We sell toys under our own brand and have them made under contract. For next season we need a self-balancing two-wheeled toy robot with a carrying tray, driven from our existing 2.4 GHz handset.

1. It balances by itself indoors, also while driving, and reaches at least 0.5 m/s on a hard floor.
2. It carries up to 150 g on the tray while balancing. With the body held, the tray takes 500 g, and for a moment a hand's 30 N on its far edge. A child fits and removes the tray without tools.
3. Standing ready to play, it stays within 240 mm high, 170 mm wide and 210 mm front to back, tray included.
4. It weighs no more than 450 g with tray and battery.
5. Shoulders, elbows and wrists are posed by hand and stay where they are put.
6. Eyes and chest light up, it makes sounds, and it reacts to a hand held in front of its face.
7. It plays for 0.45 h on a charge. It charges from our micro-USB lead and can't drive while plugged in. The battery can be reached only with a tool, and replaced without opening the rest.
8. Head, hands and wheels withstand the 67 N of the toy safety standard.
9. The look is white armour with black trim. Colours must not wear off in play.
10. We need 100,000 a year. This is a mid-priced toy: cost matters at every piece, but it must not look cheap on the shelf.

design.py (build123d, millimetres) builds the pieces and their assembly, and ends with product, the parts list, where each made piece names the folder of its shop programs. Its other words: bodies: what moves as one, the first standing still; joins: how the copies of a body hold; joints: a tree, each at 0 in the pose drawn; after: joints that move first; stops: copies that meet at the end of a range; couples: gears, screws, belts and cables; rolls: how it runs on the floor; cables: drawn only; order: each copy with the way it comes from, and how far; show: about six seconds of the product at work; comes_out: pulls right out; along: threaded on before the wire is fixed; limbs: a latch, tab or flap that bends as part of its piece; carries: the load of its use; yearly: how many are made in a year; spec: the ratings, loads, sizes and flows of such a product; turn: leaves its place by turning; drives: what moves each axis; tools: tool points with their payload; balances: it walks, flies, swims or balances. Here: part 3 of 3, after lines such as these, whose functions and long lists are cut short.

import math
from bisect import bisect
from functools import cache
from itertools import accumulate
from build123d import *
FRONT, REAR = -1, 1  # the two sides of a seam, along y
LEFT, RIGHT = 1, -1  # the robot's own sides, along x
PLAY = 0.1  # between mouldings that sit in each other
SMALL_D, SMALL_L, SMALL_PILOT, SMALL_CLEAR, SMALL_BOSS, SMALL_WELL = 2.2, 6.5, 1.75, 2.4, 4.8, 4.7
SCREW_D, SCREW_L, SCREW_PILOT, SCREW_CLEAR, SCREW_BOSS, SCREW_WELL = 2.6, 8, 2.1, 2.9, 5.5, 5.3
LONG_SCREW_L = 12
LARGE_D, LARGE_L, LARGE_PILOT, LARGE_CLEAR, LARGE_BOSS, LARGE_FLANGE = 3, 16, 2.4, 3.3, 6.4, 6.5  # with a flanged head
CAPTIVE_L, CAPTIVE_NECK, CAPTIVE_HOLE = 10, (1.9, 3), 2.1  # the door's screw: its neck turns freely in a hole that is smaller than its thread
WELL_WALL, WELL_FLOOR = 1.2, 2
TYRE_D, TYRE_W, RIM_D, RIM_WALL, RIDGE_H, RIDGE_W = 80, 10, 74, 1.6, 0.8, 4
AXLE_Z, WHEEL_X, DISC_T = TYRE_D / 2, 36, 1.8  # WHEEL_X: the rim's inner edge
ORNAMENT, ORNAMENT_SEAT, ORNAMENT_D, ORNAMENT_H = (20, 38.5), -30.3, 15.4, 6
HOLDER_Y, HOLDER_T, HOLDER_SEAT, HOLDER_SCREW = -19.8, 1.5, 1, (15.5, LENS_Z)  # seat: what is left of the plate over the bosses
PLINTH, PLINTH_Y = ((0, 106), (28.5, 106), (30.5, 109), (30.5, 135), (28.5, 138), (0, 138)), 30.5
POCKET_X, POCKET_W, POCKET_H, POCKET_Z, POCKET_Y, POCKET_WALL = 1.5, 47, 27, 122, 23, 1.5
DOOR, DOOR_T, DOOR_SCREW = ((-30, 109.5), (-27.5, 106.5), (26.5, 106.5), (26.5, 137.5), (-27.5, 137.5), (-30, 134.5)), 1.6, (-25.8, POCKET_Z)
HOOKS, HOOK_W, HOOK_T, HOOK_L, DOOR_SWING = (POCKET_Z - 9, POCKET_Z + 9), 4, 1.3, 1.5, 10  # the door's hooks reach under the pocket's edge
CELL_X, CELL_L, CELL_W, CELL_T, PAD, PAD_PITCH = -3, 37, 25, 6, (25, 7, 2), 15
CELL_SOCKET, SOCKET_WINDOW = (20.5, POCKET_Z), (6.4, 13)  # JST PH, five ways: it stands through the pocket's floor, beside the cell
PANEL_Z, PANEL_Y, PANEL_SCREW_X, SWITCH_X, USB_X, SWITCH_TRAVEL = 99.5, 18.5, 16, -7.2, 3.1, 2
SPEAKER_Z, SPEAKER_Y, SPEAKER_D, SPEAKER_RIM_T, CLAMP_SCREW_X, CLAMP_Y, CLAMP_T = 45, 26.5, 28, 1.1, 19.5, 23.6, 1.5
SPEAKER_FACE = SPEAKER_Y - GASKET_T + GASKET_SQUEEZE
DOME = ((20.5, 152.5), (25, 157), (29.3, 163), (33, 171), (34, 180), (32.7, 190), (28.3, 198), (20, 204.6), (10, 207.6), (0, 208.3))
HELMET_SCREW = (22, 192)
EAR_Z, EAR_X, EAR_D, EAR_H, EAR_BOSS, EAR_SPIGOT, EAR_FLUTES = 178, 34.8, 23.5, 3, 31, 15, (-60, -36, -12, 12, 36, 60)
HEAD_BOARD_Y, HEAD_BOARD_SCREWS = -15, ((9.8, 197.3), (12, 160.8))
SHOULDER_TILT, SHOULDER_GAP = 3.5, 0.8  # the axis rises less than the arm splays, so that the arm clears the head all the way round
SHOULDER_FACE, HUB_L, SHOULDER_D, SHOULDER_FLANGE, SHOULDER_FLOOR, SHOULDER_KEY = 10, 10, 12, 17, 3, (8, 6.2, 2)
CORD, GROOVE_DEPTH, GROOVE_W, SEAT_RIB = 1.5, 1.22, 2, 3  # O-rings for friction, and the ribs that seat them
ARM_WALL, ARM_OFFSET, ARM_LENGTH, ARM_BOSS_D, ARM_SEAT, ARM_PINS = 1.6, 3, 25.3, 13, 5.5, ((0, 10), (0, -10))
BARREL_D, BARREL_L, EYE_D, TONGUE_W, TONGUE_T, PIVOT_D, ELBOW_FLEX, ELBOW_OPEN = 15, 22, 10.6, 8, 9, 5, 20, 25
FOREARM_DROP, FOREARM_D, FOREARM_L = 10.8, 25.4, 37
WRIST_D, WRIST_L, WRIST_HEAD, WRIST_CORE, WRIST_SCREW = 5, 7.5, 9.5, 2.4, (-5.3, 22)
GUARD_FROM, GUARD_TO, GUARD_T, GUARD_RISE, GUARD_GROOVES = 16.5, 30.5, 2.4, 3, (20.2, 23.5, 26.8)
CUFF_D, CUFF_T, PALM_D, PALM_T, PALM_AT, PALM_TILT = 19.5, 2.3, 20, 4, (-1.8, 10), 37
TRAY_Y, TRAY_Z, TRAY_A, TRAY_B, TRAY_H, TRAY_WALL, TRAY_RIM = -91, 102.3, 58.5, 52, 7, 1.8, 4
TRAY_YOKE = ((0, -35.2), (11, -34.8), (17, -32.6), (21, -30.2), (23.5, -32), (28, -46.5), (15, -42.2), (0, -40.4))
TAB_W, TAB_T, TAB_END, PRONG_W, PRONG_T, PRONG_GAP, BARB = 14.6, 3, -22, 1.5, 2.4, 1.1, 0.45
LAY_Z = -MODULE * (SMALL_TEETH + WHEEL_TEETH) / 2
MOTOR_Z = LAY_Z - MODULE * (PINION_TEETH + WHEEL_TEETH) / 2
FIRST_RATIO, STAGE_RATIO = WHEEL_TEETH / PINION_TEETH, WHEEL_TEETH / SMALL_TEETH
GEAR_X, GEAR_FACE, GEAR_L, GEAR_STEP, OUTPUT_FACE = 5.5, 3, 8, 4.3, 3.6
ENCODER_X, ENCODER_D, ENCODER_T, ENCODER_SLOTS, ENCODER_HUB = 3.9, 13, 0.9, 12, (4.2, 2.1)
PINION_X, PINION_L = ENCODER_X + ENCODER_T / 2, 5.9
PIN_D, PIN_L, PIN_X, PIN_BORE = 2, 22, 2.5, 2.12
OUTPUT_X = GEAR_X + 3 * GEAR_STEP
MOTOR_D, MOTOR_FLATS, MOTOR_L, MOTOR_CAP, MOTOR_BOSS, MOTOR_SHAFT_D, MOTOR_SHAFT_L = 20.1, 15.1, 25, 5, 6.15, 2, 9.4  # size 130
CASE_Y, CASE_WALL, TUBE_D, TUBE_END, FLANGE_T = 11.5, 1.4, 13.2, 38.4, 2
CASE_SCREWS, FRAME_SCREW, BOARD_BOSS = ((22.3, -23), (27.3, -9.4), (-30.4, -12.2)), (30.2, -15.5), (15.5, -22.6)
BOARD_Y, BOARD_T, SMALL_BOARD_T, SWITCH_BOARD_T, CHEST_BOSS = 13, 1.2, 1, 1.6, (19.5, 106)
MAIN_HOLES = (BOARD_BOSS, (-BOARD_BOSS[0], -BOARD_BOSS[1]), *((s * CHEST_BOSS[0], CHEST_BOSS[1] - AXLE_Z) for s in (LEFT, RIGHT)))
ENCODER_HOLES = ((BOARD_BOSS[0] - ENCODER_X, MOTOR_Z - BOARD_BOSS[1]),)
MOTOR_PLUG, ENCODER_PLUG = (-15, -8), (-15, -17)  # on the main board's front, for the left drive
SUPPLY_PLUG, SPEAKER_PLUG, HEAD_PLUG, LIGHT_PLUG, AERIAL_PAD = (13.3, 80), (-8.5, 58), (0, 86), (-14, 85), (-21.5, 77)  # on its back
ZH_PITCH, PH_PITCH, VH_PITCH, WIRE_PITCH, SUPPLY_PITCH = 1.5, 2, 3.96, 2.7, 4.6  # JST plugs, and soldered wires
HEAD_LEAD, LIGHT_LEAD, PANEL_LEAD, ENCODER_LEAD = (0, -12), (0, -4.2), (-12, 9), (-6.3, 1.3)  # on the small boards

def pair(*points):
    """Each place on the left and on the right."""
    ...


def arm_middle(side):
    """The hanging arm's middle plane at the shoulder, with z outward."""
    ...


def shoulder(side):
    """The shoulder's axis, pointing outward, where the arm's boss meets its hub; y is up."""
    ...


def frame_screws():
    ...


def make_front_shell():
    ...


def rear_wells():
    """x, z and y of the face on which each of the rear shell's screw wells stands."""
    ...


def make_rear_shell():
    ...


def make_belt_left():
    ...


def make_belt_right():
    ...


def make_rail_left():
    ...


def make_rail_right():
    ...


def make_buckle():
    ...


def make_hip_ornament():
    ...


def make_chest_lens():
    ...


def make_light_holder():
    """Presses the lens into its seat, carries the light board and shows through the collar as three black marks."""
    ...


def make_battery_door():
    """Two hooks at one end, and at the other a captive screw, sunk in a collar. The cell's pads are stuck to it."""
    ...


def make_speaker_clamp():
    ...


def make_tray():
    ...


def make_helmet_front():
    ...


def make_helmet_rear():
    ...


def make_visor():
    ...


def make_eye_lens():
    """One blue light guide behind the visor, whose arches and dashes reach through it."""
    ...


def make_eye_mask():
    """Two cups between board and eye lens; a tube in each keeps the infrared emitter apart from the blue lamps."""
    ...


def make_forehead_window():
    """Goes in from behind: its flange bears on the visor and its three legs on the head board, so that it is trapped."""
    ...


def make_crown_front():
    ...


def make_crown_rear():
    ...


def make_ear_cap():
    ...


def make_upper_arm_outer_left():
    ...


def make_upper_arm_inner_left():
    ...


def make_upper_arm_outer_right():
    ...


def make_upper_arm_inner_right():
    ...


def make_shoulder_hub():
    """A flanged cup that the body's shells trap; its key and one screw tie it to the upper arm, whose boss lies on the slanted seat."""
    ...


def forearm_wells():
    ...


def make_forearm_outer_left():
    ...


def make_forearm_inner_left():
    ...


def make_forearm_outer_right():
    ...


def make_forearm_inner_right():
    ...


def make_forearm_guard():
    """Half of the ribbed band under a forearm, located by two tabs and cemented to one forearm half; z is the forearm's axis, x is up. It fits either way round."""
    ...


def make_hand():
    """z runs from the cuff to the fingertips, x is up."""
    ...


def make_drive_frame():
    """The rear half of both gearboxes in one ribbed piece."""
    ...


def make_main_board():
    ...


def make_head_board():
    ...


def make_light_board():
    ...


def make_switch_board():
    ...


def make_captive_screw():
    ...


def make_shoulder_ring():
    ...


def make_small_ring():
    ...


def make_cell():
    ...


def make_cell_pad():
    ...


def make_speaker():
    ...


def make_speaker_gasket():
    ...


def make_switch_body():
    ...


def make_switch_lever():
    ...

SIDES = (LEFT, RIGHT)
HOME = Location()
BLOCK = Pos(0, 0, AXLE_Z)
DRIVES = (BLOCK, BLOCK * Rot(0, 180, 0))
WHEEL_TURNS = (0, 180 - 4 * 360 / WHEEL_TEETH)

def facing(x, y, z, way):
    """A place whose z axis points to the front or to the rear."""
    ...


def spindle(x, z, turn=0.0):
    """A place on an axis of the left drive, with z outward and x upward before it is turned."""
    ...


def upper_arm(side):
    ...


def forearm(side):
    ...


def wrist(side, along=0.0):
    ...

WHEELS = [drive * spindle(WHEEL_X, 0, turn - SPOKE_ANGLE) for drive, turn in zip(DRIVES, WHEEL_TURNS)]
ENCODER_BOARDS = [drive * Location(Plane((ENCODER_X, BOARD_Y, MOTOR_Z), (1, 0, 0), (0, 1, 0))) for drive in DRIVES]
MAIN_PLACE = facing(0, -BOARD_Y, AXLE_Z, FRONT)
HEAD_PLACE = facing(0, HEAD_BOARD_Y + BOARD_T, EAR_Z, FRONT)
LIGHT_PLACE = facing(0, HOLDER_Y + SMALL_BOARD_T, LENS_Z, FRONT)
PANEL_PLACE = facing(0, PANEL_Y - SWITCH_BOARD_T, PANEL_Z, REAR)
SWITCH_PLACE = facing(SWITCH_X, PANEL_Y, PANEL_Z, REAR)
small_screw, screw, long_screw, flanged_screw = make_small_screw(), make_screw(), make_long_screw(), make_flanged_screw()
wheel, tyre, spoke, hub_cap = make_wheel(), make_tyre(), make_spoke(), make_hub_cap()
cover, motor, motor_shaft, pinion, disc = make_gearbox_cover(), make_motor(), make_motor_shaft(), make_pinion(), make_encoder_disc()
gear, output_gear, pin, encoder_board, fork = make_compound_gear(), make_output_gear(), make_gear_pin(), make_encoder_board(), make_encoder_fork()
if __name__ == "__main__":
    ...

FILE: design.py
    ornament, ear_cap, hub, guard, hand = make_hip_ornament(), make_ear_cap(), make_shoulder_hub(), make_forearm_guard(), make_hand()
    shoulder_ring, small_ring = make_shoulder_ring(), make_small_ring()
    assembly = Compound(children=[
        HOME * make_front_shell(),  # Front shell-1
        HOME * make_rear_shell(),  # Rear shell-1
        *[facing(x, y + WELL_FLOOR, z, REAR) * screw for x, z, y in rear_wells()],  # Shell screw
        HOME * make_belt_left(),  # Belt left-1
        HOME * make_belt_right(),  # Belt right-1
        HOME * make_rail_left(),  # Rail left-1
        HOME * make_rail_right(),  # Rail right-1
        HOME * make_buckle(),  # Buckle-1
        *[facing(x, ORNAMENT_SEAT, z, FRONT) * ornament for x, z in pair(ORNAMENT)],  # Hip ornament
        HOME * make_chest_lens(),  # Chest lens-1
        HOME * make_light_holder(),  # Light holder-1
        LIGHT_PLACE * make_light_board(),  # Light board-1
        *[facing(x, HOLDER_Y + SMALL_BOARD_T, z, REAR) * small_screw for x, z in pair(HOLDER_SCREW)],  # Light screw
        HOME * make_tray(),  # Tray-1
        facing(CELL_X, POCKET_Y, POCKET_Z, REAR) * make_cell(),  # Cell-1
        *[facing(CELL_X, PLINTH_Y, POCKET_Z + way * PAD_PITCH / 2, REAR) * make_cell_pad() for way in (1, -1)],  # Cell pad
        HOME * make_battery_door(),  # Battery door-1
        facing(DOOR_SCREW[0], PLINTH_Y + DOOR_T, DOOR_SCREW[1], REAR) * make_captive_screw(),  # Door screw-1
        facing(0, SPEAKER_Y, SPEAKER_Z, REAR) * make_speaker_gasket(),  # Speaker gasket-1
        facing(0, SPEAKER_FACE, SPEAKER_Z, REAR) * Rot(0, 0, 180) * make_speaker(),  # Speaker-1
        facing(0, CLAMP_Y, SPEAKER_Z, REAR) * make_speaker_clamp(),  # Speaker clamp-1
        *[facing(x, CLAMP_Y - CLAMP_T, z, FRONT) * small_screw for x, z in pair((CLAMP_SCREW_X, SPEAKER_Z))],  # Speaker screw
        PANEL_PLACE * make_switch_board(),  # Switch board-1
        SWITCH_PLACE * make_switch_body(),  # Switch body-1
        SWITCH_PLACE * make_switch_lever(),  # Switch lever-1
        *[facing(x, PANEL_Y - SWITCH_BOARD_T, z, FRONT) * small_screw for x, z in pair((PANEL_SCREW_X, PANEL_Z))],  # Panel screw
        BLOCK * make_drive_frame(),  # Drive frame-1
        *[facing(x, FLANGE_T, z, REAR) * screw for x, z in frame_screws()],  # Frame screw
        *[drive * cover for drive in DRIVES],  # Gearbox cover
        *[drive * facing(x, -FLANGE_T, z, FRONT) * small_screw for drive in DRIVES for x, z in CASE_SCREWS],  # Gearbox screw
        *[drive * spindle(0, MOTOR_Z) * motor for drive in DRIVES],  # Motor
        *[drive * spindle(0, MOTOR_Z) * motor_shaft for drive in DRIVES],  # Motor shaft
        *[drive * spindle(PINION_X, MOTOR_Z) * pinion for drive in DRIVES],  # Pinion
        *[drive * spindle(PINION_X, MOTOR_Z) * disc for drive in DRIVES],  # Encoder disc
        *[drive * spindle(PIN_X, z) * pin for drive in DRIVES for z in (LAY_Z, 0)],  # Gear pin
        *[drive * spindle(GEAR_X + k * GEAR_STEP, z, 180 * k % 360) * gear for drive in DRIVES for k, z in enumerate((LAY_Z, 0, LAY_Z))],  # Compound gear
        *[drive * spindle(OUTPUT_X, 0, turn) * output_gear for drive, turn in zip(DRIVES, WHEEL_TURNS)],  # Output gear
        *[place * encoder_board for place in ENCODER_BOARDS],  # Encoder board
        *[place * fork for place in ENCODER_BOARDS],  # Encoder fork
        *[place * Pos(*ENCODER_HOLES[0], SMALL_BOARD_T) * small_screw for place in ENCODER_BOARDS],  # Encoder screw
        MAIN_PLACE * make_main_board(),  # Main board-1
        *[MAIN_PLACE * Pos(x, y, BOARD_T) * small_screw for x, y in MAIN_HOLES[:2]],  # Lower board screw
        *[facing(x, -BOARD_Y, z, REAR) * small_screw for x, z in pair(CHEST_BOSS)],  # Upper board screw
        *[place * wheel for place in WHEELS],  # Wheel
        *[place * tyre for place in WHEELS],  # Tyre
        *[place * Pos(0, 0, TYRE_W) * Rot(0, 0, angle) * spoke for place in WHEELS for angle in (0, 120, 240)],  # Spoke
        *[place * Pos(0, 0, TYRE_W) * hub_cap for place in WHEELS],  # Hub cap
        *[place * Pos(0, 0, TYRE_W + 1.2) * long_screw for place in WHEELS],  # Wheel screw
        HOME * make_helmet_front(),  # Helmet front-1
        HOME * make_helmet_rear(),  # Helmet rear-1
        *[facing(x, WELL_FLOOR, z, REAR) * screw for x, z in pair(HELMET_SCREW)],  # Helmet screw
        HOME * make_visor(),  # Visor-1
        HOME * make_eye_lens(),  # Eye lens-1
        HOME * make_eye_mask(),  # Eye mask-1
        HEAD_PLACE * make_head_board(),  # Head board-1
        *[facing(x, HEAD_BOARD_Y + BOARD_T, z, REAR) * small_screw for x, z in pair(*HEAD_BOARD_SCREWS)],  # Head board screw
        HOME * make_crown_front(),  # Crown front-1
        HOME * make_crown_rear(),  # Crown rear-1
        HOME * make_forehead_window(),  # Forehead window-1
        *[Location(Plane((side * EAR_X, 0, EAR_Z), z_dir=(side, 0, 0))) * ear_cap for side in SIDES],  # Ear cap
        upper_arm(LEFT) * make_upper_arm_outer_left(),  # Upper arm outer left-1
        upper_arm(LEFT) * make_upper_arm_inner_left(),  # Upper arm inner left-1
        upper_arm(RIGHT) * make_upper_arm_outer_right(),  # Upper arm outer right-1
        upper_arm(RIGHT) * make_upper_arm_inner_right(),  # Upper arm inner right-1
        *[Location(shoulder(side)) * hub for side in SIDES],  # Shoulder hub
        *[Location(shoulder(side).offset(GROOVE_W / 2 - SHOULDER_GAP - HUB_L)) * shoulder_ring for side in SIDES],  # Shoulder ring
        *[upper_arm(side) * facing(side * ARM_OFFSET, SHOULDER_FACE - PLAY + SHOULDER_FLOOR, 0, REAR) * flanged_screw for side in SIDES],  # Shoulder screw
        forearm(LEFT) * make_forearm_outer_left(),  # Forearm outer left-1
        forearm(LEFT) * make_forearm_inner_left(),  # Forearm inner left-1
        forearm(RIGHT) * make_forearm_outer_right(),  # Forearm outer right-1
        forearm(RIGHT) * make_forearm_inner_right(),  # Forearm inner right-1
        *[forearm(side) * facing(x, side * (y + WELL_FLOOR), z, side) * small_screw for side in SIDES for x, z, y in forearm_wells()],  # Forearm screw
        *[forearm(side) * Rot(90, 0, 0) * small_ring for side in SIDES],  # Elbow ring
        *[wrist(side, FOREARM_L - WRIST_L + GROOVE_W / 2) * small_ring for side in SIDES],  # Wrist ring
        *[wrist(side) * way * guard for side in SIDES for way in (HOME, Pos(0, 0, GUARD_FROM + GUARD_TO) * Rot(180, 0, 0))],  # Forearm guard
        *[wrist(side, FOREARM_L + 0.3) * hand for side in SIDES],  # Hand
    ])


# ---------------------------------------------------------------- product

WHITE, BLACK, NATURAL = "#eef0f8 plastic", "#131316 plastic", "#f3efe2 plastic"
NAMES = {LEFT: "left", RIGHT: "right"}
NUMBER = {LEFT: 1, RIGHT: 2}
TO_FRONT, TO_REAR = [0, -1, 0], [0, 1, 0]
MOTOR = "toy motor FA-130, brushed DC, 3.7 V, 13000 rpm, 1.9 A stalled, knurled shaft, spark suppression built in"
SWITCH = "slide switch SPDT, 8.6 x 4.4, 2 mm travel, lever 4"
TRAY_PULL, PRONG_BEND = 40, 2.2
PRONGS_IN = {f"{name} prong": PRONG_BEND for name in NAMES.values()}


def made(material, finish, *names):
    return {name: {"folder": name.lower().replace(" ", "_"), "material": material, "finish": finish} for name in names}


def bought(size, *names):
    return {name: {"bought": size} for name in names}


def special_screw(size, d, pitch, start, length):
    return {"bought": size, "material": "steel", "finish": "zinc steel", "threads": [{"male": True, "d": d, "pitch": -pitch, "from": [0, 0, -start], "to": [0, 0, -length]}]}


def copies(name, each, side):
    """That side's share of the copies."""
    return [f"{name}-{(NUMBER[side] - 1) * each + k + 1}" for k in range(each)]


def one(name, side):
    return f"{name}-{NUMBER[side]}"


def half(name, side):
    return f"{name} {NAMES[side]}-1"


def listed(vector):
    return [round(v, 4) for v in Vector(vector)]


def toward(place, way):
    """A direction of the place, in the robot's frame."""
    return listed((place * Pos(way)).position - place.position)


def put(what, way, travel=30):
    return {"put": [what] if isinstance(what, str) else list(what), "from": listed(way), "travel": travel}


def group(name, first, *steps):
    return {"group": name, "steps": [{"put": [first] if isinstance(first, str) else list(first)}, *steps]}


def numbered(name, count):
    return [f"{name}-{k + 1}" for k in range(count)]


def wire(d, colour, *points):
    points = [Vector(p) for p in points]
    ways = [(b - a).normalized() for a, b in zip(points, points[1:])]
    ways = [ways[0], *((a + b).normalized() for a, b in zip(ways, ways[1:])), ways[-1]]
    return {"d": d, "finish": f"{colour} plastic", "through": [["body", listed(p), listed(way)] for p, way in zip(points, ways)]}


def lead(d, colours, *stations, place=HOME):
    """Wires side by side. A station is the lead's middle, and the step from one wire to the next."""
    colours = colours.split()
    return [wire(d, colour, *((place * Pos(Vector(middle) + Vector(step) * (k - (len(colours) - 1) / 2))).position for middle, step in stations))
            for k, colour in enumerate(colours)]


def plug(place, point, step, *heights):
    """Stations straight above a point of a board; a negative height is behind it."""
    return [((place * Pos(*point, height)).position, (step, 0, 0)) for height in heights]


def drive_leads(drive):
    """Two wires to the motor and four to the encoder."""
    (x, z), (u, v), face, back = MOTOR_PLUG, ENCODER_PLUG, -BOARD_Y - BOARD_T, BOARD_Y + SMALL_BOARD_T
    tag, p, q, down = -MOTOR_L - 2.8, ENCODER_X + ENCODER_LEAD[0], MOTOR_Z - ENCODER_LEAD[1], (0, 0, -0.85)
    motor_wires = (("red", [(x - 1, face - 1, z), (x - 1, face - 5, z), (x - 5, face - 9, z - 1), (-26, -18, -12), (-28.5, -11, -16.5), (tag, -6.6, MOTOR_Z)]),
                   ("black", [(x + 1, face - 1, z), (x + 1, face - 6, z), (x - 4.5, face - 10.5, z - 1), (-27.5, -18, -12), (-31.5, -8, -17), (-31.5, 1, MOTOR_Z),
                              (tag, 6.6, MOTOR_Z)]))
    return [*(wire(1, colour, *((drive * Pos(point)).position for point in points)) for colour, points in motor_wires),
            *lead(0.7, "black yellow white red", ((u, face - 1, v), (ZH_PITCH, 0, 0)), ((u, face - 4, v), (ZH_PITCH, 0, 0)), ((u - 5, face - 8.5, v - 0.5), (0.3, -0.5, -0.7)),
                  ((-27.5, -16, -21), down), ((-30.5, -6, -22.5), down), ((-30.5, 6, -22.5), down), ((-25, 15.5, -22), down),
                  ((p - 5, back + 3.8, q), (0, 0, -2)), ((p, back, q), (0, 0, -WIRE_PITCH)), place=drive)]


def gear_bodies(side):
    name = NAMES[side]
    return {f"{name} wheel": [*(one(n, side) for n in ("Wheel", "Tyre", "Hub cap", "Wheel screw", "Output gear")), *copies("Spoke", 3, side)],
            **{f"{name} gear {k + 1}": [gear] for k, gear in enumerate(copies("Compound gear", 3, side))},
            f"{name} rotor": [one(n, side) for n in ("Motor shaft", "Pinion", "Encoder disc")]}


def arm_bodies(side):
    name = NAMES[side]
    return {f"{name} upper arm": [half("Upper arm outer", side), half("Upper arm inner", side), *(one(n, side) for n in ("Shoulder hub", "Shoulder screw", "Elbow ring"))],
            f"{name} forearm": [half("Forearm outer", side), half("Forearm inner", side), one("Wrist ring", side),
                                *copies("Forearm guard", 2, side), *copies("Forearm screw", 2, side)],
            f"{name} hand": [one("Hand", side)]}


def drive_joints(side):
    shafts = {"wheel": 0, "gear 3": LAY_Z, "gear 2": 0, "gear 1": LAY_Z, "rotor": MOTOR_Z}
    return [{"name": f"{NAMES[side]} {shaft}", "type": "hinge", "on": "body", "moves": f"{NAMES[side]} {shaft}",
             "at": [side * (WHEEL_X if shaft == "wheel" else GEAR_X), 0, AXLE_Z + side * z], "axis": [1, 0, 0]} for shaft, z in shafts.items()]


def gear_couples(side):
    first, second, third = copies("Compound gear", 3, side)
    train = [("wheel", one("Output gear", side)), ("gear 3", third), ("gear 2", second), ("gear 1", first), ("rotor", one("Pinion", side))]
    return [{"follows": f"{NAMES[side]} {fast}", "drive": f"{NAMES[side]} {slow}", "ratio": -(FIRST_RATIO if fast == "rotor" else STAGE_RATIO), "between": [small, large]}
            for (slow, large), (fast, small) in zip(train, train[1:])]

def arm_joints(side):
    """Set by hand; an O-ring in each joint keeps the pose. Shoulder and wrist turn all round. A positive angle raises the arm."""
    name, no_tray = NAMES[side], PRONGS_IN | {"tray": TRAY_PULL}
    return [{"name": f"{name} shoulder", "type": "hinge", "on": "body", "moves": f"{name} upper arm", "at": listed(shoulder(side).origin),
             "axis": listed(shoulder(side).z_dir * -side), "after": no_tray, "holds_by": [one("Shoulder ring", side), one("Shoulder hub", side)]},
            {"name": f"{name} elbow", "type": "hinge", "on": f"{name} upper arm", "moves": f"{name} forearm", "at": listed(forearm(side).position),
             "axis": listed(arm_middle(side).z_dir * -side), "range": [-ELBOW_OPEN, ELBOW_FLEX], "after": no_tray,
             "holds_by": [one("Elbow ring", side), half("Forearm outer", side)]},
            {"name": f"{name} wrist", "type": "hinge", "on": f"{name} forearm", "moves": f"{name} hand", "at": listed(wrist(side, FOREARM_L).position),
             "axis": toward(forearm(side), (0, 0, 1)), "holds_by": [one("Wrist ring", side), one("Hand", side)]}]


def elbow_stops(side):
    return [{"joint": f"{NAMES[side]} elbow", "at": end, "between": [half("Forearm outer", side), half("Upper arm outer", side)]} for end in (-ELBOW_OPEN, ELBOW_FLEX)]


def guards(side):
    """Each half of the guard, with the forearm half that it is cemented to."""
    return zip(copies("Forearm guard", 2, side), (half("Forearm inner", side), half("Forearm outer", side))[::side])


def prong(side):
    """One of the tray's two catches, which give way when it is pushed in or pulled out."""
    x, root = side * (TAB_W / 2 + PRONG_GAP + PRONG_W / 2), TRAY_YOKE[1][1]
    return {"name": f"{NAMES[side]} prong", "of": "Tray-1", "box": [[x - PRONG_W, root, TRAY_Z - 1], [x + PRONG_W, TAB_END + 3, TRAY_Z + TAB_T + 1]],
            "at": [x, root, TRAY_Z], "axis": [0, 0, side], "range": [0, PRONG_BEND]}


def gear_steps(side):
    """One drive's motor, its two loaded pins and its encoder, each built aside."""
    name, out = NAMES[side], [side, 0, 0]
    (first, second, third), (lay_pin, axle_pin) = copies("Compound gear", 3, side), copies("Gear pin", 2, side)
    return [group(f"{name} motor", [one("Motor", side), one("Motor shaft", side)], put(one("Encoder disc", side), out, 12), put(one("Pinion", side), out, 8)),
            group(f"{name} lay shaft", lay_pin, put(first, out, 22), put(third, out, 12)),
            group(f"{name} axle", axle_pin, put(second, out, 16), put(one("Output gear", side), out, 8)),
            group(f"{name} encoder", one("Encoder board", side), put(one("Encoder fork", side), TO_FRONT, 5))]


def gearbox_steps(side):
    """The frame lies open side up and is the nest: the three shafts are laid in its seats one by one, and the teeth roll into mesh."""
    return [put(f"@{NAMES[side]} {shaft}", TO_FRONT) for shaft in ("axle", "lay shaft", "motor")]


def arm_steps(side):
    name, out, inward = NAMES[side], arm_middle(side).z_dir, -arm_middle(side).z_dir
    return [group(f"{name} hub", one("Shoulder hub", side), put(one("Shoulder ring", side), shoulder(side).z_dir, 14)),
            group(f"{name} hand", one("Hand", side), put(one("Wrist ring", side), toward(forearm(side), (0, 0, -1)), 8)),
            group(f"{name} arm", half("Upper arm inner", side), put(one("Elbow ring", side), out, 6), put(half("Upper arm outer", side), out, 15),
                  put(f"@{name} hub", inward, 10), put(one("Shoulder screw", side), inward, 25), put(half("Forearm outer", side), out, 22),
                  put(f"@{name} hand", inward, 25), put(half("Forearm inner", side), inward, 18), put(copies("Forearm screw", 2, side), inward, 20),
                  *(put(guard_copy, toward(forearm(side), (-1, 0, 0)), 22) for guard_copy, _ in guards(side)))]


def wheel_steps(side):
    name, out = NAMES[side], [side, 0, 0]
    return [group(f"{name} wheel", one("Wheel", side), put(one("Tyre", side), out, 14), put(copies("Spoke", 3, side), out, 6)),
            put(f"@{name} wheel", out, 15), put(one("Hub cap", side), out, 8), put(one("Wheel screw", side), out, 20)]


def each_side(items):
    return [item for side in SIDES for item in items(side)]


def pose(shoulder_angle, elbow_angle, wrist_angle):
    return {f"{NAMES[side]} {joint}": angle for side in SIDES
            for joint, angle in (("shoulder", shoulder_angle), ("elbow", elbow_angle), ("wrist", side * wrist_angle))}


product = {
    "name": "KiB self-balancing two-wheeled toy robot",
    "yearly": 100000,
    "balances": True,
    "pieces": {
        **made("ABS", WHITE, "Front shell", "Rear shell", "Battery door", "Helmet front", "Helmet rear", "Wheel",
               *(f"Forearm {face} {name}" for face in ("outer", "inner") for name in NAMES.values())),
        **made("ABS", BLACK, "Belt left", "Belt right", "Rail left", "Rail right", "Buckle", "Hip ornament", "Light holder", "Speaker clamp", "Drive frame",
               "Gearbox cover", "Spoke", "Hub cap", "Visor", "Eye mask", "Crown front", "Crown rear", "Ear cap", "Forearm guard", "Hand", "Shoulder hub",
               *(f"Upper arm {face} {name}" for face in ("outer", "inner") for name in NAMES.values())),
        **made("PC", "#23b98e translucent plastic", "Chest lens"),
        **made("PC", "#25c4ee translucent plastic", "Eye lens"),
        **made("PC", "#3d1a33 translucent plastic", "Forehead window"),
        **made("PC", "#d3d8e4 plastic", "Tray"),
        **made("acetal (POM)", NATURAL, "Pinion", "Compound gear", "Output gear"),
        **made("acetal (POM)", BLACK, "Encoder disc"),
        **made("rubber NR", "black rubber", "Tyre"),
        **made("FR4", "green plastic", "Main board", "Head board", "Light board", "Switch board", "Encoder board"),
        **bought(f"TAPPING {SMALL_D}x{SMALL_L}", "Light screw", "Speaker screw", "Panel screw", "Gearbox screw", "Encoder screw",
                 "Lower board screw", "Upper board screw", "Head board screw", "Forearm screw"),
        **bought(f"TAPPING {SCREW_D}x{SCREW_L}", "Shell screw", "Frame screw", "Helmet screw"),
        **bought(f"TAPPING {SCREW_D}x{LONG_SCREW_L}", "Wheel screw"),
        "Shoulder screw": special_screw(f"flanged tapping screw {LARGE_D} x {LARGE_L}", LARGE_D, 1.1, 0, LARGE_L),
        "Door screw": special_screw(f"captive tapping screw {SCREW_D} x {CAPTIVE_L}, necked shank", SCREW_D, 0.9, CAPTIVE_NECK[1], CAPTIVE_L),
        **bought(f"ORING {SHOULDER_D}x{CORD}", "Shoulder ring"),
        **bought(f"ORING {PIVOT_D}x{CORD}", "Elbow ring", "Wrist ring"),
        **bought(f"ISO2338 {PIN_D}x{PIN_L}", "Gear pin"),
        "Motor": {"bought": MOTOR, "material": "steel", "finish": "zinc steel", "grams": 16.6},
        "Motor shaft": {"bought": MOTOR, "material": "steel", "finish": "steel", "grams": 0.3},
        "Encoder fork": {"bought": "slotted photo-interrupter, two channels, 2 mm gap", "material": "PC", "finish": BLACK, "grams": 0.3},
        "Cell": {"bought": "high-rate lithium polymer cell 602535, 3.7 V 500 mAh, with protection and 10k thermistor, five leads to a JST PH plug", "material": "aluminium", "finish": "aluminium", "grams": 11},
        "Cell pad": {"bought": "self-adhesive foam pad 25 x 7 x 2", "material": "foam", "finish": "black foam", "grams": 0.03},
        "Speaker": {"bought": "mylar speaker, 28 mm, 8 ohm, 0.5 W", "material": "steel", "finish": "zinc steel", "grams": 5.5},
        "Speaker gasket": {"bought": "self-adhesive foam ring 28 x 24 x 1", "material": "foam", "finish": "black foam", "grams": 0.01},
        "Switch body": {"bought": SWITCH, "material": "steel", "finish": "zinc steel", "grams": 0.37},
        "Switch lever": {"bought": SWITCH, "material": "acetal (POM)", "finish": BLACK, "grams": 0.04},
    },
    "bodies": {"body": ["Front shell-1"], "tray": ["Tray-1"], "switch": ["Switch lever-1"],
               **{name: parts for side in SIDES for name, parts in (gear_bodies(side) | arm_bodies(side)).items()}},
    # The gear pins lie pinched in the gearboxes' seams and the tyres are stretched on and keyed, and the forehead window is trapped: none needs a join
    "joins": [
        *([trim_piece, "Front shell-1", "glue"] for trim_piece in ("Belt left-1", "Belt right-1", "Rail left-1", "Rail right-1", "Buckle-1", *numbered("Hip ornament", 2))),
        *([trim_piece, "Helmet front-1", "glue"] for trim_piece in ("Crown front-1", *numbered("Ear cap", 2))),
        ["Crown rear-1", "Helmet rear-1", "glue"],
        ["Speaker gasket-1", "Rear shell-1", "glue"],
        *([pad, "Battery door-1", "glue"] for pad in numbered("Cell pad", 2)),
        ["Switch body-1", "Switch board-1", "solder"],
        *each_side(lambda side: [[one("Encoder fork", side), one("Encoder board", side), "solder"],
                                 [one("Pinion", side), one("Motor shaft", side), "press"],
                                 [one("Encoder disc", side), one("Motor shaft", side), "press"],
                                 *([guard_copy, carrier, "glue"] for guard_copy, carrier in guards(side)),
                                 *([spoke_copy, one("Wheel", side), "glue"] for spoke_copy in copies("Spoke", 3, side))]),
    ],
    "joints": [*each_side(drive_joints), *each_side(arm_joints),
               {"name": "tray", "type": "slide", "on": "body", "moves": "tray", "at": [0, TAB_END, TRAY_Z], "axis": TO_FRONT, "range": [0, TRAY_PULL], "comes_out": True,
                "after": PRONGS_IN},
               {"name": "switch", "type": "slide", "on": "body", "moves": "switch", "at": listed(SWITCH_PLACE.position), "axis": [-1, 0, 0], "range": [0, SWITCH_TRAVEL]}],
    "limbs": [prong(side) for side in SIDES],
    "stops": each_side(elbow_stops),
    "couples": each_side(gear_couples),
    # 51.3 to 1 through four stages at 0.92 each: 0.7 mN m rated, 2.9 mN m at the drivers' limit of 1.5 A, 7200 rpm under load.
    # Each motor's loop has 2.26 ohm and the shared supply 0.15 ohm: both stalled, they reach the limit from 3.85 V, and draw 1.45 A at 3.7 V
    "drives": [{"joint": f"{NAMES[side]} wheel", "by": [one("Motor", side), one("Motor shaft", side)], "rated": 0.026, "peak": 0.105, "speed": 840} for side in SIDES],
    "rolls": {"along": TO_FRONT, "wheels": [[f"{NAMES[side]} wheel", one("Tyre", side)] for side in SIDES]},
    # The tray is square to the body, and the robot leans back under a load: 11 degrees empty, 30 with 150 g, which then lies against the rim.
    "tools": [{"on": "Tray-1", "at": [0, TRAY_Y, TRAY_Z + TRAY_WALL], "payload_kg": 0.15}],
    "carries": [{"on": ["Tray-1"], "newtons": 5}],
    # Rails
    #   VBUS  5 V, 0.5 A: the USB socket, to the charger; its thermistor input stops the charge outside 0 to 45 C, and two lamps show charging and full
    #   VBAT  3.7 V, 3.4 A peak: the cell, through its protection, two 2 A contacts a pole and a resettable fuse; it stays on the switch board
    #   VSYS  3.7 V, 3.4 A peak: VBAT through a MOSFET rated at 2.5 V of gate drive, and a 10 A plug; all that feeds the main board.
    #         The slide switch turns it on, and a USB plug holds it off
    #   3V3   3.3 V, 0.2 A: regulator on VSYS; controller, inertial sensor, radio, encoders, head and chest light
    # Loads and sensors
    #   motors        one DRV8213 bridge each (4 A), which holds stall and reversal to 1.5 A, and a 0.75 A resettable fuse behind it;
    #                 red and black wire to a 2 A plug each
    #   cut-outs      the controller turns both bridges off beyond 35 deg forward (before the tray meets the floor) or 45 deg back,
    #                 and when a wheel's encoder stands still for 1 s at more than a third of full drive
    #   encoders      two controller inputs each; four wires
    #   head          eye lamps, two infrared emitters and the receiver, on four controller pins; six wires through the neck
    #   chest light   three controller outputs; four wires
    #   speaker       sound chip's bridge output; two wires
    #   slide switch  gate of the MOSFET, on the same board
    "cables": [
        *(cable for drive in DRIVES for cable in drive_leads(drive)),
        # The cell's lead runs back over it, between the pads, so that the cell lifts out before it is unplugged
        *lead(1, "red red white black black", ((CELL_X - CELL_L / 2 + 2, POCKET_Y + CELL_T, POCKET_Z), (0, 0, 1)),
              *(((x, PLINTH_Y - 0.7, POCKET_Z), (0, 0, pitch)) for x, pitch in ((CELL_X - CELL_L / 2 + 6, 1), (CELL_X + PAD[0] / 2, 1), (CELL_SOCKET[0] - 3.5, 1.7))),
              *(((CELL_SOCKET[0], PANEL_Y + high, POCKET_Z), (0, 0, PH_PITCH)) for high in (7.5, 1))),
        # The leads of supply and speaker lie in loops, so that they can be plugged before the back is closed
        *lead(1.6, "black red", *plug(PANEL_PLACE, PANEL_LEAD, SUPPLY_PITCH, 0, -2), ((7, 8.5, 107), (1.6, -1.6, 0)),
              *(((x, y, z), (0, -1.9, 0)) for x, y, z in ((-1, 7.5, 108), (-6.5, 8, 116), (-3.5, 9.5, 125), (4, 11, 129))), ((11, 11, 126), (1.4, -1.2, 0.6)),
              ((SUPPLY_PLUG[0], 7, 121), (3, 0, 0)), *plug(MAIN_PLACE, SUPPLY_PLUG, VH_PITCH, -14, -1)),
        *lead(0.9, "black red", ((0, SPEAKER_FACE - 3.8, SPEAKER_Z + 9), (3, 0, 0)), ((0, SPEAKER_FACE - 6, SPEAKER_Z + 10.5), (3, 0, 0)),
              *((point, (1, 0, 0)) for point in ((-3, 17.5, 62), (-5, 14.5, 71), (-7, 7, 84), (-12, 3, 93), (-13, 4, 108), (-12.5, 1, 112), (-11.5, -2, 108), (-9.5, -1.5, 101.5))),
              *plug(MAIN_PLACE, SPEAKER_PLUG, ZH_PITCH, -7, -1)),
        *lead(0.7, "white green yellow blue black red", *plug(HEAD_PLACE, HEAD_LEAD, ZH_PITCH, -1, -6), ((0, 1, 157), (0.8, 0, 0)), ((0, 1, 136), (0.8, 0, 0)),
              *plug(MAIN_PLACE, HEAD_PLUG, ZH_PITCH, -6, -1)),
        *lead(0.7, "blue green red white", *plug(LIGHT_PLACE, LIGHT_LEAD, WIRE_PITCH, 0), ((-1, -16.6, 117), (2, 0, 0)), ((-7, -16.6, 130), (0.9, 0, 0)),
              ((-11, -10, 135.5), (0.9, 0, 0)), ((LIGHT_PLUG[0], -3.5, 130), (1.2, 0, 0)), *plug(MAIN_PLACE, LIGHT_PLUG, ZH_PITCH, -6, -1)),
        wire(0.9, "white", *(point for point, _ in plug(MAIN_PLACE, AERIAL_PAD, 0, 0, -4)), (-24, 3, 120), (-27, 14, 126)),  # quarter-wave aerial
    ],
    "order": [
        *each_side(gear_steps),
        group("drive", "Drive frame-1", *each_side(gearbox_steps),
              *(put(cover_copy, TO_FRONT, 15) for cover_copy in numbered("Gearbox cover", 2)), put(numbered("Gearbox screw", 6), TO_FRONT, 20),
              *(put(f"@{name} encoder", TO_REAR, 18) for name in NAMES.values()), put(numbered("Encoder screw", 2), TO_REAR, 15),
              put("Main board-1", TO_FRONT, 10), put(numbered("Lower board screw", 2), TO_FRONT, 10)),
        group("head", "Helmet front-1", *(put(name, TO_REAR, 40) for name in ("Visor-1", "Forehead window-1", "Eye lens-1", "Eye mask-1", "Head board-1")),
              put(numbered("Head board screw", 4), TO_REAR), put("Helmet rear-1", TO_REAR, 10), put(numbered("Helmet screw", 2), TO_REAR, 35),
              *(put(f"Crown {face}-1", [0, 0, 1], 20) for face in ("front", "rear")),
              *(put(one("Ear cap", side), [side, 0, 0], 6) for side in SIDES)),
        *each_side(arm_steps),
        group("switch panel", "Switch board-1", put(["Switch body-1", "Switch lever-1"], TO_REAR, 8)),
        group("back", "Rear shell-1", put("Speaker gasket-1", TO_FRONT, 35), put("Speaker-1", TO_FRONT, 35), put("Speaker clamp-1", TO_FRONT),
              put(numbered("Speaker screw", 2), TO_FRONT, 35), put("@switch panel", TO_FRONT, 35), put(numbered("Panel screw", 2), TO_FRONT, 35)),
        group("door", "Battery door-1", put(numbered("Cell pad", 2), TO_FRONT, 5)),
        {"put": ["Front shell-1"]},
        put(["Belt left-1", "Belt right-1", "Rail left-1", "Rail right-1", "Buckle-1", *numbered("Hip ornament", 2)], TO_FRONT, 40),
        *(put(name, TO_REAR, 45) for name in ("Chest lens-1", "Light holder-1", "Light board-1")), put(numbered("Light screw", 2), TO_REAR),
        put("@drive", TO_REAR), put([*numbered("Frame screw", 2), *numbered("Upper board screw", 2)], TO_REAR, 45),
        put("@head", TO_REAR, 45), *(put(f"@{name} arm", TO_REAR, 110) for name in NAMES.values()),
        put("@back", TO_REAR, 40), put(numbered("Shell screw", 6), TO_REAR, 40),
        put("Cell-1", TO_REAR, 12),
        {"put": ["@door"], "turn": {"at": [DOOR[2][0], PLINTH_Y, POCKET_Z], "axis": [0, 0, -1], "angle": DOOR_SWING}, "path": [[-2, 0, 0], [0, 12, 0]]},
        put("Door screw-1", TO_REAR, 14),  # driven through the door once, it stays in it
        *each_side(wheel_steps),
        put("Tray-1", TO_FRONT, 70),
    ],
    "show": [
        {"light": True, "seconds": 0.4},
        {"move": {"roll": 250, **pose(-25, 15, 90)}, "seconds": 1.8},
        {"move": pose(-60, -ELBOW_OPEN, 360), "seconds": 1.2},
        {"move": pose(-10, 0, 180), "seconds": 1},
        {"move": {"roll": 0, **pose(0, 0, 0)}, "seconds": 1.8},
    ],
    # Loads: a fall on to the tray's edge and a hand that leans on it; the toy standard's 67 N on the head (upward and from behind), on a hand
    # (the shoulder turns until it is in line) and across a tyre's edge; and a hand's push against the elbow's stop.
    "spec": {"size": [150, None, 210], "grams": 405, "volts": 3.7, "run_hours": 0.45,
             "loads": [{"on": "Tray-1", "newtons": 10, "way": [0, 0.6, 0.8], "at": [0, TRAY_Y - TRAY_B + 1, TRAY_Z]},
                       {"on": "Tray-1", "newtons": 30, "way": [0, 0, -1], "at": [0, TRAY_Y - TRAY_B + TRAY_RIM + 1, TRAY_Z + TRAY_H]},
                       {"on": "Wheel-1", "newtons": 67, "way": [1, 0, 0], "at": [WHEEL_X, -RIM_D / 2 + RIM_WALL / 2, AXLE_Z]},
                       {"on": "Helmet rear-1", "newtons": 67, "way": TO_FRONT, "at": [0, max(DOME)[0], EAR_Z]},
                       {"on": "Hand-1", "newtons": 67, "way": listed((wrist(LEFT, FOREARM_L + PALM_AT[1]).position - arm_middle(LEFT).origin).normalized())},
                       {"on": "Helmet front-1", "newtons": 67, "way": [0, 0, 1]}, {"joint": "left elbow", "newton_metres": 1.5}]},
}
